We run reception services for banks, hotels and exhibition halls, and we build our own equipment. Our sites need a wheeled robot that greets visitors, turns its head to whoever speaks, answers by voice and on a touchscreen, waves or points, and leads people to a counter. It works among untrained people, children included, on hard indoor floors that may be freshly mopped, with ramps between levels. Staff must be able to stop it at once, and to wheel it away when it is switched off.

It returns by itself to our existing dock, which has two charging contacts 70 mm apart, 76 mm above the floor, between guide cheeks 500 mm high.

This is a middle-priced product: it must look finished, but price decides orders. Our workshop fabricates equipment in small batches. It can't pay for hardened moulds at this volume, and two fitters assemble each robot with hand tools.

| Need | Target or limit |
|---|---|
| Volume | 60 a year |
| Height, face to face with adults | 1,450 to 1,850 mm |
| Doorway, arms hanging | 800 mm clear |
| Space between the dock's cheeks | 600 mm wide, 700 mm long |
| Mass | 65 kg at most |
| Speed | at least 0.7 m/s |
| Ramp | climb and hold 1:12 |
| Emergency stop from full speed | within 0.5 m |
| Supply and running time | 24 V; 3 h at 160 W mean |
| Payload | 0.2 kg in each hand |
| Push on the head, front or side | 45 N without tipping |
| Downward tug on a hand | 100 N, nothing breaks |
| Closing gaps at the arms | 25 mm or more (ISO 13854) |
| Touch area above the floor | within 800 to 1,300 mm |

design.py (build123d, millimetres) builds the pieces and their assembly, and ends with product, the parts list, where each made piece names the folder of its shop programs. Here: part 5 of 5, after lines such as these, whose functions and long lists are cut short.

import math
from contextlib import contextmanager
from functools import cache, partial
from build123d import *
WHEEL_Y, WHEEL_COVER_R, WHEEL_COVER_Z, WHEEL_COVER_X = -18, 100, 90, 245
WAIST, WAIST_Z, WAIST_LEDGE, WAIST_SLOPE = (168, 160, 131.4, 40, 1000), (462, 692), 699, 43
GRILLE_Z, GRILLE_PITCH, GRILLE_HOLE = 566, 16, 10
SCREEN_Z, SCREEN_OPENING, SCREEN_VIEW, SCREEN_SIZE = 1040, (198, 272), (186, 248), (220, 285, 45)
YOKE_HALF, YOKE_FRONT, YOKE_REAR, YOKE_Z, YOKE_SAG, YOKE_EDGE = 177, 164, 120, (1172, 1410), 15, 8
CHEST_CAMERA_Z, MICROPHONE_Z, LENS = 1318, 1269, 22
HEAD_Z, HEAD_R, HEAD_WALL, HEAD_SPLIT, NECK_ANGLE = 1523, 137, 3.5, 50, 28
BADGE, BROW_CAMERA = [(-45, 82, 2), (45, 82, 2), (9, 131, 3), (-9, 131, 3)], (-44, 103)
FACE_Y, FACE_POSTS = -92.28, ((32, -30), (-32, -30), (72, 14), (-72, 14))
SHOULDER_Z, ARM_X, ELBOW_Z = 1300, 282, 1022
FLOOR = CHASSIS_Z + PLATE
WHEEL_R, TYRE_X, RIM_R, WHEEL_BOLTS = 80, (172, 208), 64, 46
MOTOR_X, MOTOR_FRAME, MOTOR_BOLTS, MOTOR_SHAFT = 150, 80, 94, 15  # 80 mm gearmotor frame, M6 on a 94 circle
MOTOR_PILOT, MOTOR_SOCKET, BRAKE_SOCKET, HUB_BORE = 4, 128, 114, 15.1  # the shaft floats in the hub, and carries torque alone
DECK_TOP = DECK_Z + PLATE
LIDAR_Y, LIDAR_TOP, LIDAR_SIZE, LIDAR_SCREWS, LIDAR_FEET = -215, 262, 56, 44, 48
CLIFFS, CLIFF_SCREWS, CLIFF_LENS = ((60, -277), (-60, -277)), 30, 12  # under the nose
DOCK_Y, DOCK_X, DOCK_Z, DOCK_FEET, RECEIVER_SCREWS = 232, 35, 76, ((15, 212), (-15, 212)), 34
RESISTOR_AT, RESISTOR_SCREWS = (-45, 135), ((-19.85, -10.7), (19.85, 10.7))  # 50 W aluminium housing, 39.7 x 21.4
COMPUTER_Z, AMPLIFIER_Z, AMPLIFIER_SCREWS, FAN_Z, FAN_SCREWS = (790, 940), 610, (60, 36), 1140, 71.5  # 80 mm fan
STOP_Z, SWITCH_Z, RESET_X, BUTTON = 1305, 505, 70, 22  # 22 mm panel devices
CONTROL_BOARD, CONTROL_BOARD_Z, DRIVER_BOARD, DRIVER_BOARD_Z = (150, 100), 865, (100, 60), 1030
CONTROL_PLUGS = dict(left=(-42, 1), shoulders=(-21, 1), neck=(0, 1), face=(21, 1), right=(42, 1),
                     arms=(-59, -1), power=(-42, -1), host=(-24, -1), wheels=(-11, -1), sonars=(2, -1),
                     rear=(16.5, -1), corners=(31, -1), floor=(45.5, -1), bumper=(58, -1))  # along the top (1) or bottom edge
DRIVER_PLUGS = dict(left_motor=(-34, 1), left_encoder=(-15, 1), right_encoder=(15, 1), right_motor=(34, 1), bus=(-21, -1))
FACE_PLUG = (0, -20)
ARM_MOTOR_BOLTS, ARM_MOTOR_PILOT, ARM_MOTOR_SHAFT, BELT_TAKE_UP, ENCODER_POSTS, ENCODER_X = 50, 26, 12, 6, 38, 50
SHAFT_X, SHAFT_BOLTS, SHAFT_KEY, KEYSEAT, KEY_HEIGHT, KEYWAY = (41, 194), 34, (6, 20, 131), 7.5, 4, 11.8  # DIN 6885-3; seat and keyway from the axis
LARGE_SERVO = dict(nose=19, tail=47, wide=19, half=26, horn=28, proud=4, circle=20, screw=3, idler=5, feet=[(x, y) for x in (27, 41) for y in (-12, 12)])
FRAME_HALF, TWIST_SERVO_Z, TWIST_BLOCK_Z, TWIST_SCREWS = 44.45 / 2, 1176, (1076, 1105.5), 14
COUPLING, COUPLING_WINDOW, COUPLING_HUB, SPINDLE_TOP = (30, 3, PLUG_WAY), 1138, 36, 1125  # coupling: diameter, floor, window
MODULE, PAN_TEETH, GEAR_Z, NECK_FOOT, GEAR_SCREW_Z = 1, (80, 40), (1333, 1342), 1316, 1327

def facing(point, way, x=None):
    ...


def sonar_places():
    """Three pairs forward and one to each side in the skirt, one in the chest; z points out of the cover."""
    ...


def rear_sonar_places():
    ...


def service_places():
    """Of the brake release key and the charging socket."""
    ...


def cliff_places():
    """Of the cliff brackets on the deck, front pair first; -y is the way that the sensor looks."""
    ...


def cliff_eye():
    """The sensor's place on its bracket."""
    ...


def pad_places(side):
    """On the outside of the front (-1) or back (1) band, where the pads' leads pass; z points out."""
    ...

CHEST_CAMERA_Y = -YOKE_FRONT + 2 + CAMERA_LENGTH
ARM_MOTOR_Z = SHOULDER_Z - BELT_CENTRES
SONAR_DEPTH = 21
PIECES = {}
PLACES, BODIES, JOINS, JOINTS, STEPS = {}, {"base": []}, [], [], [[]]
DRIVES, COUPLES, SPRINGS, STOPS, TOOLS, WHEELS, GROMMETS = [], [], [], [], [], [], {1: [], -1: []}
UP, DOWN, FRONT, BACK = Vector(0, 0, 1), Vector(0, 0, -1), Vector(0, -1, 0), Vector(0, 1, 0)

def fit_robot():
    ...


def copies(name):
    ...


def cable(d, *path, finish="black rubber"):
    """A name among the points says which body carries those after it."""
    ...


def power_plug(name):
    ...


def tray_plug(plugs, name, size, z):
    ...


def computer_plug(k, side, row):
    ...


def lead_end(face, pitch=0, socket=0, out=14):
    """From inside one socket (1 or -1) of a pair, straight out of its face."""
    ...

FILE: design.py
def cables():
    control = partial(tray_plug, CONTROL_PLUGS, size=CONTROL_BOARD, z=CONTROL_BOARD_Z)
    driver = partial(tray_plug, DRIVER_PLUGS, size=DRIVER_BOARD, z=DRIVER_BOARD_Z)
    back = lambda points: points[::-1]
    red, (release, charge) = "red rubber", (lead_end(w * Pos(0, 0, -32) * Rot(0, 180, 0)) for w in service_places())
    out = [
        cable(7, (88, -205, 111), (102, -205, 109), (118, -205, 88), (120, -205, 54), finish=red),  # battery to main fuse
        cable(5, (88, -210, 111), (102, -213, 107), (118, -221, 76), (120, -219, FLOOR + 8), finish="green rubber"),  # bonds the chassis to the minus pole
        cable(7, (120, -175, 54), (122, -174, 90), (134, -152, 146), (126, -122, 168), (84, -112, 176), (66, -70, 182), (62, 36, 190), (62, 70, 222), (62, 74, 255), (62, 78, 295), (61, 104, 328), (60, 122, 320), (60, 125, 303), finish=red),  # on to the contactor
        cable(7, (40, 125, 303), (40, 121, 322), (44, 102, 329), (50, 80, 295), (50, 78, 255), (50, 79, 225), (49, 96, 140), (48, 104, 90), (48, 104, 49), finish=red),  # contactor to wheel driver
        cable(7, (63, 126, 303), (71, 122, 326), (72, 92, 345), (62, 48, 325), *back(power_plug("battery")), finish=red),
        cable(7, (37, 126, 303), (30, 122, 326), (6, 100, 345), (-44, 50, 322), *back(power_plug("drive")), finish=red),
        cable(4, (50, 106, 277), (46, 95, 277), (28, 78, 284), (0, 48, 296), *back(power_plug("coil"))),
        cable(5, *power_plug("dock"), (42, 46, 296), (50, 62, 284), (54, 65, 255), (54, 65, 222), (60, 110, 150), (38, 190, 86), (35, 221, DOCK_Z), finish=red),
        cable(4, (33, 221, DOCK_Z + 2), (26, 204, 80), (0, 194, 82), (-26, 204, 80), (-35, 221, DOCK_Z)),  # its return core, on to the second contact
        cable(3, *power_plug("enable"), (-78, 20, 292), (-66, 54, 282), (-62, 66, 256), (-62, 66, 222), (-30, 84, 150), (0, 100, 90), (0, 104, 49), finish="yellow rubber"),
        cable(4, *power_plug("shunt"), (-78, 56, 292), (-84, 100, 274), (-88, 126, 257), (RESISTOR_AT[0] - 35, RESISTOR_AT[1], DECK_TOP + 9), finish=red),
        cable(3, (-80, 100, 276), (-50, 108, 272), (-12, 114, 262), (0, 128, 254), (RESISTOR_AT[0] + 35, RESISTOR_AT[1], DECK_TOP + 9)),  # its second core, on to the other terminal
        cable(4, *power_plug("release"), (-6, 36, 330), (14, 110, 362), *back(release), finish="yellow rubber"),
        cable(5, *power_plug("charge"), (84, 46, 345), (60, 100, 386), (-10, 128, 380), *back(charge), finish=red),
        cable(3, *power_plug("reset"), (-10, 26, 335), (62, 58, 470), (RESET_X, 76, 501), (RESET_X, WAIST[2] - 30, SWITCH_Z), finish="yellow rubber"),
        cable(5, *power_plug("switch"), (16, 50, 340), (2, 56, 470), (0, 72, 500), (0, WAIST[2] - 30, SWITCH_Z), finish=red),
        cable(4, *power_plug("stop"), (-2, 38, 345), (-66, 88, 490), (-74, 103, 600), (-74, 103, 1190), (-52, 70, 1250), (-14, 56, 1290), (-2, 70, 1303), (0, 90, STOP_Z), finish="yellow rubber"),
        cable(5, *power_plug("arms"), (-24, 28, 350), (46, 88, 490), (59, 96, 600), *back(control("arms")), finish=red),
        cable(5, *power_plug("control"), (-36, -30, 370), (30, 88, 495), (42, 96, 600), *back(control("power"))),
        cable(5, *power_plug("navigation"), (64, -30, 400), (76, 50, 620), (80, 58, 732), *back(computer_plug(0, 1, -3))),
        cable(5, *power_plug("dialogue"), (32, -36, 400), (76, 36, 620), (82, 44, 820), (82, 56, 884), *back(computer_plug(1, 1, -3))),
        cable(4, *power_plug("screen"), (10, -48, 400), (26, -56, 860), (30, -58, 930), (30, -68, 952), (30, -85, SCREEN_Z - 85)),
        cable(4, *power_plug("amplifier"), (46, -30, 400), (52, 46, 545), (60, 66, 580), (54, 68, 595), (38, 68, AMPLIFIER_Z - 12)),
        cable(4, (-38, 68, AMPLIFIER_Z + 12), (-54, 66, 624), (-60, 30, 645), (-20, -60, 662), (-2, -90, 654), (0, -98, 636), (0, -98, GRILLE_Z + 52)),  # amplifier to speaker
        cable(3, *computer_plug(1, -1, -3), (-82, 52, 884), (-84, 40, 800), (-80, 44, 640), (-62, 64, 602), (-38, 68, AMPLIFIER_Z - 12)),  # audio
        cable(6, *computer_plug(1, -1, -1), (-82, 40, 928), (-70, -10, 935), (-34, -56, 950), (-30, -85, SCREEN_Z - 85)),  # video and touch
        cable(4, *computer_plug(0, 1, 3), (76, 62, 844), (74, 66, 890), (76, 62, 914), *back(computer_plug(1, 1, -1)), finish="blue rubber"),  # network
        cable(4, *computer_plug(0, -1, -3), (-76, 56, 738), (-60, 52, 700), (-14, 62, 686), (2, 82, 690), (18, 96, 716), *back(control("host"))),
        cable(2.5, *computer_plug(0, -1, 3), (-76, 66, 842), (-76, 70, 1060), (-60, 68, 1130), (-40, 68, FAN_Z)),  # fan
        cable(5, *computer_plug(0, -1, -1), (-80, 40, 760), (-70, -30, 600), (-40, -62, 380), (-24, -90, 335), (-6, -140, 275), (0, -168, 254), (0, LIDAR_Y + 26, LIDAR_TOP - 9)),  # lidar
        cable(4, *control("wheels"), (10, 104, 740), (-18, 106, 620), (-24, 96, 490), (-47, 72, 330), (-48, 72, 225), (-48, 100, 110), (-48, 104, 49)),
        cable(4, *computer_plug(1, -1, 1), (-84, 44, 975), (-60, -40, 1130), (-14, -66, 1240), (-4, -86, 1275), (0, -102, 1310), (0, CHEST_CAMERA_Y + 5, CHEST_CAMERA_Z)),
        cable(3, *computer_plug(1, 1, 1), (82, 44, 975), (60, -40, 1130), (14, -66, 1235), (6, -100, 1262), (0, -135, MICROPHONE_Z), (0, -YOKE_FRONT + 7, MICROPHONE_Z)),  # microphone: two cores in a screen
        cable(5, *control("shoulders"), (21, 96, 960), *back(driver("bus"))),
        cable(3.5, *control("neck"), (6, 104, 975), (8, 106, 1070), (48, 102, 1105), (50, 100, 1200), (30, 98, 1290), (28, 98, 1348), (22, 90, 1366), (20, 72, 1368)),  # to the pan servo
        cable(3.5, (20, 48, 1368), (24, 36, 1368), (50, 22, 1366), (70, 2, 1360), (72, -20, 1338), (68, -28, 1304), (48, -28, 1272), (16, -10, 1274), (3, -2, 1298), (3, -2, NECK_FOOT),
              "neck", (3, -2, 1400), (3, -2, 1465), (3, -1, 1484), (2, 6, 1496), (0, 17, 1501), (0, 20, HEAD_Z - 12)),  # on to the tilt servo
        cable(4, *control("face"), (-30, 102, 960), (-54, 104, 1000), (-54, 104, 1200), (-40, 50, 1246), (-14, -2, 1270), (-3, -2, 1298), (-3, -2, NECK_FOOT),
              "neck", (-3, -2, 1400), (-3, -2, 1482), (-4, -12, 1497), "head", (-3, -42, 1494), (0, -70, HEAD_Z + FACE_PLUG[1]), (0, FACE_Y + 1, HEAD_Z + FACE_PLUG[1])),
        cable(3.5, *computer_plug(1, 1, 3), (76, 54, 998), (56, 40, 1130), (8, 32, 1220), (0, 8, 1275), (0, 3.5, NECK_FOOT),
              "neck", (0, 3.5, 1400), (0, 3.5, 1460), (0, 3, 1484), (2, -8, 1501), "head", (6, -24, 1512), (6, -30, 1550), (2, -12, 1600), (0, -18, 1622), (0, BROW_CAMERA[0] + 5, HEAD_Z + BROW_CAMERA[1])),
    ]
    sonars, rear = ([partial(lead_end, w * Pos(0, 0, -SONAR_DEPTH) * Rot(0, 180, 0), 7) for w in places] for places in (sonar_places(), rear_sonar_places()))
    out += [
        cable(3, *control("sonars"), (-3, 98, 740), (-5, 96, 704), (-6, 82, 694), (-6, 40, 700), (4, -70, 712), *back(sonars[5](-1))),
        cable(3, *sonars[5](1), (-24, -102, 690), (-90, -102, 600), (-120, -110, 420), (-156, -76, 342), *back(sonars[4](-1))),
        cable(3, *sonars[4](1), (-164, -96, 324), (-158, -180, 326), *back(sonars[2](1))),
        cable(3, *sonars[2](-1), (-126, -206, 336), (-30, -222, 336), *back(sonars[0](1))),
        cable(3, *sonars[0](-1), (30, -222, 336), (126, -206, 336), *back(sonars[1](1))),
        cable(3, *sonars[1](-1), (158, -180, 326), (166, -100, 328), *back(sonars[3](1))),
        cable(3, *control("rear"), (-20, 102, 740), (-30, 102, 620), (-36, 104, 470), (-90, 130, 370), *back(rear[1](1))),
        cable(3, *rear[1](-1), (-84, 160, 336), (84, 160, 336), *back(rear[0](1))),
    ]
    corners, nose = ([partial(lead_end, w * Pos(0, 0, 18), 5) for w in places] for places in ([w * cliff_eye() for w in cliff_places()], [Pos(*c, FLOOR) for c in CLIFFS]))
    receiver = partial(lead_end, facing((0, DOCK_Y + 6, DOCK_Z + 10), UP, (1, 0, 0)), 5, out=6)
    out += [
        cable(3, *control("corners"), (-34, 98, 740), (-40, 96, 620), (-44, 96, 470), (-90, 112, 330), *back(corners[3](-1))),
        cable(3, *corners[3](1), (-136, 106, 284), (-156, 60, 256), (-160, -110, 253), (-138, -140, 276), *back(corners[1](-1))),
        cable(3, *corners[1](1), (-92, -150, 290), (92, -150, 290), *back(corners[0](-1))),
        cable(3, *corners[0](1), (138, -140, 276), (160, -110, 253), (156, 60, 256), (136, 106, 284), *back(corners[2](-1))),
        cable(3, *control("floor"), (-48, 98, 600), (-50, 92, 490), (-54, 66, 330), (-54, 66, 225), (-24, 130, 140), (2, 208, 100), (5, 228, 97), *back(receiver(1))),
        cable(3, *receiver(-1), (-5, 228, 97), (-16, 206, 100), (-104, 172, 156), (-134, 120, 168), (-136, -120, 168), (-110, -204, 124), (-100, -272, 84), (-78, -278, 70), *back(nose[1](-1))),
        cable(3, *nose[1](1), (-40, -279, 68), (40, -279, 68), *back(nose[0](-1))),
    ]
    (flank, *front), (rear_flank, tail) = ([lead_end(w * Rot(0, 180, 0), out=10) for w in pad_places(side)] for side in (-1, 1))
    out += [
        cable(3, *control("bumper"), (-58, 98, 600), (-58, 92, 490), (-61, 74, 330), (-61, 74, 225), (-80, 150, 130), (-108, 222, 44), *back(tail)),
        cable(3, *rear_flank, (225, 12, 30), (225, -12, 30), *back(flank)),
        cable(3, *front[0], (92, -293, 30), (63, -293, 30), *back(front[1])),
        cable(3, *front[2], (-63, -293, 30), (-92, -293, 30), *back(front[3])),
    ]
    for s, side in ((1, "left"), (-1, "right")):
        flip = lambda *path: [p if isinstance(p, str) else (s * p[0], *p[1:]) for p in path]
        turned_round = lambda *path: [p if isinstance(p, str) else (s * p[0], s * p[1], p[2]) for p in path]
        link, upper, barrel, x, tail = f"{side} shoulder", f"{side} upper arm", f"{side} elbow", ARM_X, ARM_X - LARGE_SERVO["tail"] + 2
        brake, way = MOTOR_X - BRAKE_SOCKET, (-52 + 3 * s, 80 - 2 * s)
        out += [
            cable(6, *flip((24, 104, 49), (24, 102, 80), (23, 72, 128), (22, 26, 152), f"{side} swing arm", (22, WHEEL_Y + 4, 134), (MOTOR_X - MOTOR_SOCKET, WHEEL_Y, WHEEL_R + 28))),
            cable(3, *power_plug(f"{side}_brake"), (-72, 6 - 5 * s, 302), (way[0] - 6, 64, 296), (*way, 268), (*way, 222), (19 * s - 19, 62, 184), (s * brake, 22, 162),
                  *flip(f"{side} swing arm", (brake, WHEEL_Y + 4, 134), (brake, WHEEL_Y, WHEEL_R + 28)), finish="yellow rubber"),
            cable(4, *driver(f"{side}_motor"), *flip((52, 92, 1100), (56, 90, 1192), (46, 60, 1214), (30, 14, 1170), (24, 0, 1172), (24, 0, ARM_MOTOR_Z - 15))),
            cable(3, *driver(f"{side}_encoder"), *flip((44, 90, 1102), (45, 90, 1196), (48, 64, 1224), (47, 14, 1246), (ENCODER_X - 4, 0, 1258), (ENCODER_X - 4, 0, SHOULDER_Z - 24))),
            cable(4, *control(side), *flip((62, 96, 975), (64, 96, 1195), (58, 74, 1246), (26, 40, 1280), (18, 16, 1296), (26, 2, SHOULDER_Z), (SHAFT_X[0], 0, SHOULDER_Z),
                                           link, (130, 0, SHOULDER_Z), (199, 0, SHOULDER_Z), (212, 0, 1303), (225, 0, SHOULDER_Z + 8), (tail, 0, SHOULDER_Z + 8))),
            cable(3.5, *flip(link, (tail, 0, SHOULDER_Z - 8), (222, 0, SHOULDER_Z - 9), (208, 0, 1278), (206, 0, 1258), (218, 0, 1252), (229, 0, 1262), (240, 0, 1268),
                             upper, (260, 0, 1270), (x - 12, 0, 1267), (x - 8.5, 0, 1255), (x - 9, 0, 1225), (x - 10, 0, 1207)),
                  *turned_round((x - 12, -9, 1197.5), (x - 4, -24, 1193), (x + 11, -30, 1183), (x + 20, -23, TWIST_SERVO_Z), (x + 20, -12, TWIST_SERVO_Z))),
            cable(3.5, *turned_round(upper, (x + 20, 12, TWIST_SERVO_Z), (x + 25, 23, 1185), (x + 19, 32, 1191), (x + 2, 34, 1192), (x - 7, 36, 1180),  # a loop of slack for the twist
                                     barrel, (x, 27, 1144), (x, 13, COUPLING_WINDOW + 1), (x, 4, 1133)),
                  *flip((x, 0, 1116), (x, 0, 1062), (x, 5, 1050), (x, 17, 1045), (x, 20, ELBOW_Z + 12))),
        ]
    return out


if __name__ == "__main__":
    fit_robot()
    assembly = Compound(children=[
        *copies("Chassis plate"),  # Chassis plate
        *copies("Castor bracket"),  # Castor bracket
        *copies("Castor top"),  # Castor top
        *copies("Castor fork"),  # Castor fork
        *copies("Castor wheel"),  # Castor wheel
        *copies("Lock nut"),  # Lock nut
        *copies("Button screw M5x10"),  # Button screw M5x10
        *copies("Pivot bracket"),  # Pivot bracket
        *copies("Button screw M5x8"),  # Button screw M5x8
        *copies("Spring post"),  # Spring post
        *copies("Button screw M6x16"),  # Button screw M6x16
        *copies("Swing arm left"),  # Swing arm left
        *copies("Pivot bush"),  # Pivot bush
        *copies("Housing 6805"),  # Housing 6805
        *copies("Bearing 6805 outer ring"),  # Bearing 6805 outer ring
        *copies("Bearing 6805 inner ring"),  # Bearing 6805 inner ring
        *copies("Spacer 6805"),  # Spacer 6805
        *copies("Countersunk screw M4x8"),  # Countersunk screw M4x8
        *copies("Wheel hub"),  # Wheel hub
        *copies("Hub circlip"),  # Hub circlip
        *copies("Wheel motor"),  # Wheel motor
        *copies("Wheel motor shaft"),  # Wheel motor shaft
        *copies("Wheel key"),  # Wheel key
        *copies("Cap screw M6x12"),  # Cap screw M6x12
        *copies("Wheel rim"),  # Wheel rim
        *copies("Tyre"),  # Tyre
        *copies("Cap screw M5x12"),  # Cap screw M5x12
        *copies("Cap screw M3x6"),  # Cap screw M3x6
        *copies("Pivot pin"),  # Pivot pin
        *copies("E-clip"),  # E-clip
        *copies("Wheel spring"),  # Wheel spring
        *copies("Spring cap"),  # Spring cap
        *copies("Cap screw M5x14"),  # Cap screw M5x14
        *copies("Swing arm right"),  # Swing arm right
        *copies("Wheel driver"),  # Wheel driver
        *copies("Cap screw M4x8"),  # Cap screw M4x8
        *copies("Cliff sensor"),  # Cliff sensor
        *copies("Dock block"),  # Dock block
        *copies("Dock contact"),  # Dock contact
        *copies("Washer M5"),  # Washer M5
        *copies("Cap screw M5x16"),  # Cap screw M5x16
        *copies("Dock receiver"),  # Dock receiver
        *copies("Tapping screw 2.9x9.5"),  # Tapping screw 2.9x9.5
        *copies("Cap screw M4x10"),  # Cap screw M4x10
        *copies("Battery tray"),  # Battery tray
        *copies("Battery"),  # Battery
        *copies("Battery strap"),  # Battery strap
        *copies("Battery pad"),  # Battery pad
        *copies("Button screw M4x8"),  # Button screw M4x8
        *copies("Main fuse"),  # Main fuse
        *copies("Deck post"),  # Deck post
        *copies("Cover bracket"),  # Cover bracket
        *copies("Cover stay"),  # Cover stay
        *copies("Bumper band front"),  # Bumper band front
        *copies("Bumper pad middle"),  # Bumper pad middle
        *copies("Bumper pad left"),  # Bumper pad left
        *copies("Bumper pad right"),  # Bumper pad right
        *copies("Bumper band back"),  # Bumper band back
        *copies("Bumper pad back"),  # Bumper pad back
        *copies("Anti-tip glide"),  # Anti-tip glide
        *copies("Button screw M4x12"),  # Button screw M4x12
        *copies("Deck"),  # Deck
        *copies("Deck grommet"),  # Deck grommet
        *copies("Upright"),  # Upright
        *copies("T-nut"),  # T-nut
        *copies("Gusset"),  # Gusset
        *copies("Standoff M3x8"),  # Standoff M3x8
        *copies("Power board"),  # Power board
        *copies("Button screw M3x6"),  # Button screw M3x6
        *copies("Contactor"),  # Contactor
        *copies("Brake resistor"),  # Brake resistor
        *copies("Cap screw M3x8"),  # Cap screw M3x8
        *copies("Cliff bracket"),  # Cliff bracket
        *copies("Skirt stay"),  # Skirt stay
        *copies("Shoulder beam"),  # Shoulder beam
        *copies("Dowel"),  # Dowel
        *copies("Countersunk screw M4x12"),  # Countersunk screw M4x12
        *copies("Small servo"),  # Small servo
        *copies("Small servo horn"),  # Small servo horn
        *copies("Button screw M3x12"),  # Button screw M3x12
        *copies("Pan pinion"),  # Pan pinion
        *copies("Cap screw M2.5x20"),  # Cap screw M2.5x20
        *copies("Collar"),  # Collar
        *copies("Neck post"),  # Neck post
        *copies("Neck liner"),  # Neck liner
        *copies("Pulley key"),  # Pulley key
        *copies("Pan gear"),  # Pan gear
        *copies("Set screw M4x6"),  # Set screw M4x6
        *copies("Shoulder plate"),  # Shoulder plate
        *copies("Housing 6804"),  # Housing 6804
        *copies("Bearing 6804 outer ring"),  # Bearing 6804 outer ring
        *copies("Bearing 6804 inner ring"),  # Bearing 6804 inner ring
        *copies("Shoulder spacer"),  # Shoulder spacer
        *copies("Cap screw M4x12"),  # Cap screw M4x12
        *copies("Shoulder motor"),  # Shoulder motor
        *copies("Shoulder motor shaft"),  # Shoulder motor shaft
        *copies("Motor key"),  # Motor key
        *copies("Shoulder shaft"),  # Shoulder shaft
        *copies("Shoulder liner"),  # Shoulder liner
        *copies("Large pulley"),  # Large pulley
        *copies("Stop dog"),  # Stop dog
        *copies("Circlip"),  # Circlip
        *copies("Small pulley"),  # Small pulley
        *copies("Belt"),  # Belt
        *copies("Standoff M3x65"),  # Standoff M3x65
        *copies("Encoder"),  # Encoder
        *copies("Encoder ring"),  # Encoder ring
        *copies("Cap screw M3x10"),  # Cap screw M3x10
        *copies("Button screw M5x12"),  # Button screw M5x12
        *copies("Waist panel"),  # Waist panel
        *copies("Speaker"),  # Speaker
        *copies("Button screw M4x10"),  # Button screw M4x10
        *copies("Chest panel"),  # Chest panel
        *copies("Touchscreen"),  # Touchscreen
        *copies("Electronics tray"),  # Electronics tray
        *copies("Navigation computer"),  # Navigation computer
        *copies("Dialogue computer"),  # Dialogue computer
        *copies("Amplifier"),  # Amplifier
        *copies("Button screw M3x8"),  # Button screw M3x8
        *copies("Fan"),  # Fan
        *copies("Control board"),  # Control board
        *copies("Shoulder board"),  # Shoulder board
        *copies("Standoff M4x45"),  # Standoff M4x45
        *copies("Standoff M4x30"),  # Standoff M4x30
        *copies("Shoulder clevis"),  # Shoulder clevis
        *copies("Roll fork"),  # Roll fork
        *copies("Upper arm frame"),  # Upper arm frame
        *copies("Large servo"),  # Large servo
        *copies("Large servo horn"),  # Large servo horn
        *copies("Roll guard"),  # Roll guard
        *copies("Idler F625 outer ring"),  # Idler F625 outer ring
        *copies("Idler F625 inner ring"),  # Idler F625 inner ring
        *copies("Twist coupling"),  # Twist coupling
        *copies("Cap screw M2.5x8"),  # Cap screw M2.5x8
        *copies("Twist block"),  # Twist block
        *copies("Spacer 6804"),  # Spacer 6804
        *copies("Twist spindle"),  # Twist spindle
        *copies("Twist liner"),  # Twist liner
        *copies("Twist key"),  # Twist key
        *copies("Servo bracket"),  # Servo bracket
        *copies("Clinch nut"),  # Clinch nut
        *copies("Elbow stop pin"),  # Elbow stop pin
        *copies("Forearm link"),  # Forearm link
        *copies("Forearm idler link"),  # Forearm idler link
        *copies("Idler F6800 outer ring"),  # Idler F6800 outer ring
        *copies("Idler F6800 inner ring"),  # Idler F6800 inner ring
        *copies("Idler pin"),  # Idler pin
        *copies("Cap screw M3x12"),  # Cap screw M3x12
        *copies("Forearm tongue"),  # Forearm tongue
        *copies("Hand left"),  # Hand left
        *copies("Tapping screw 2.9x13"),  # Tapping screw 2.9x13
        *copies("Forearm front"),  # Forearm front
        *copies("Forearm back"),  # Forearm back
        *copies("Tapping screw 2.9x50"),  # Tapping screw 2.9x50
        *copies("Elbow cover left"),  # Elbow cover left
        *copies("Standoff M3x40"),  # Standoff M3x40
        *copies("Elbow cover right"),  # Elbow cover right
        *copies("Upper arm cover"),  # Upper arm cover
        *copies("Nip pad"),  # Nip pad
        *copies("Countersunk screw M3x8"),  # Countersunk screw M3x8
        *copies("Upper arm cover mirrored"),  # Upper arm cover mirrored
        *copies("Shoulder cap"),  # Shoulder cap
        *copies("Hand right"),  # Hand right
        *copies("Chest front"),  # Chest front
        *copies("Screen bezel"),  # Screen bezel
        *copies("Screen gasket"),  # Screen gasket
        *copies("Sonar sleeve"),  # Sonar sleeve
        *copies("Sonar"),  # Sonar
        *copies("Cover block"),  # Cover block
        *copies("Insert"),  # Insert
        *copies("Lap strip"),  # Lap strip
        *copies("Waist front"),  # Waist front
        *copies("Hip pad left front"),  # Hip pad left front
        *copies("Hip pad right front"),  # Hip pad right front
        *copies("Lidar bracket"),  # Lidar bracket
        *copies("Lidar"),  # Lidar
        *copies("Button screw M4x6"),  # Button screw M4x6
        *copies("Base cover"),  # Base cover
        *copies("Peg grommet"),  # Peg grommet
        *copies("Skirt front"),  # Skirt front
        *copies("Yoke front"),  # Yoke front
        *copies("Bib"),  # Bib
        *copies("Microphone"),  # Microphone
        *copies("Camera"),  # Camera
        *copies("Tapping screw 2.2x6.5"),  # Tapping screw 2.2x6.5
        *copies("Head cheek"),  # Head cheek
        *copies("Idler MF83 outer ring"),  # Idler MF83 outer ring
        *copies("Idler MF83 inner ring"),  # Idler MF83 inner ring
        *copies("Standoff M3x60"),  # Standoff M3x60
        *copies("Face board"),  # Face board
        *copies("Helmet front"),  # Helmet front
        *copies("Visor"),  # Visor
        *copies("Light guide"),  # Light guide
        *copies("Brow badge"),  # Brow badge
        *copies("Ear cap"),  # Ear cap
        *copies("Ear cap blue"),  # Ear cap blue
        *copies("Helmet back"),  # Helmet back
        *copies("Chest back"),  # Chest back
        *copies("Waist back"),  # Waist back
        *copies("Hip pad left back"),  # Hip pad left back
        *copies("Hip pad right back"),  # Hip pad right back
        *copies("Main switch"),  # Main switch
        *copies("Panel nut"),  # Panel nut
        *copies("Reset key"),  # Reset key
        *copies("Yoke back"),  # Yoke back
        *copies("Stop button"),  # Stop button
        *copies("Cap screw M5x10"),  # Cap screw M5x10
        *copies("Skirt back"),  # Skirt back
        *copies("Brake release key"),  # Brake release key
        *copies("Charging socket"),  # Charging socket
        *copies("Wheel cover left"),  # Wheel cover left
        *copies("Wheel cover right"),  # Wheel cover right
    ])

    product = {
        "name": "Wheeled reception robot",
        "yearly": 60,
        "pieces": {name: PIECES[name][1] for name in PLACES},
        "bodies": BODIES,
        "joins": JOINS,
        "joints": JOINTS,
        "stops": STOPS,
        "springs": SPRINGS,
        "couples": COUPLES,
        "drives": DRIVES,
        "tools": TOOLS,
        "rolls": {"along": [0, -1, 0], "wheels": WHEELS},
        "cables": cables(),
        "order": STEPS[0],
        "show": [
            {"move": {"roll": 400, "head pan": 35}, "seconds": 1.4},
            {"light": True, "move": {"head pan": 0, "head tilt": 18, "right shoulder pitch": 95, "right shoulder roll": 25, "right elbow": 80}, "seconds": 1.5},
            {"move": {"head tilt": -5, "right arm twist": 40}, "seconds": 0.6},
            {"move": {"right arm twist": -40}, "seconds": 0.9},
            {"move": {"head pan": 50, "right shoulder pitch": 0, "right shoulder roll": 0, "right arm twist": 0, "right elbow": 0,
                      "left shoulder pitch": 35, "left shoulder roll": 50, "left arm twist": 50, "left elbow": 55}, "seconds": 1.6},
            {"move": {"head pan": 0, "head tilt": 0, "left shoulder pitch": 0, "left shoulder roll": 0, "left arm twist": 0, "left elbow": 0}, "seconds": 1.2},
        ],
        "spec": {"grams": 55000, "size": [None, None, 1660], "volts": 24, "watts": 160, "run_hours": 3,
                 "loads": [{"on": "Hand left-1", "newtons": 100, "way": [0, 0, -1]},  # a visitor's tug, and pushes from the front and the side
                           *({"on": "Helmet front-1", "newtons": 45, "way": way} for way in ([0, 1, 0], [1, 0, 0]))]},
    }
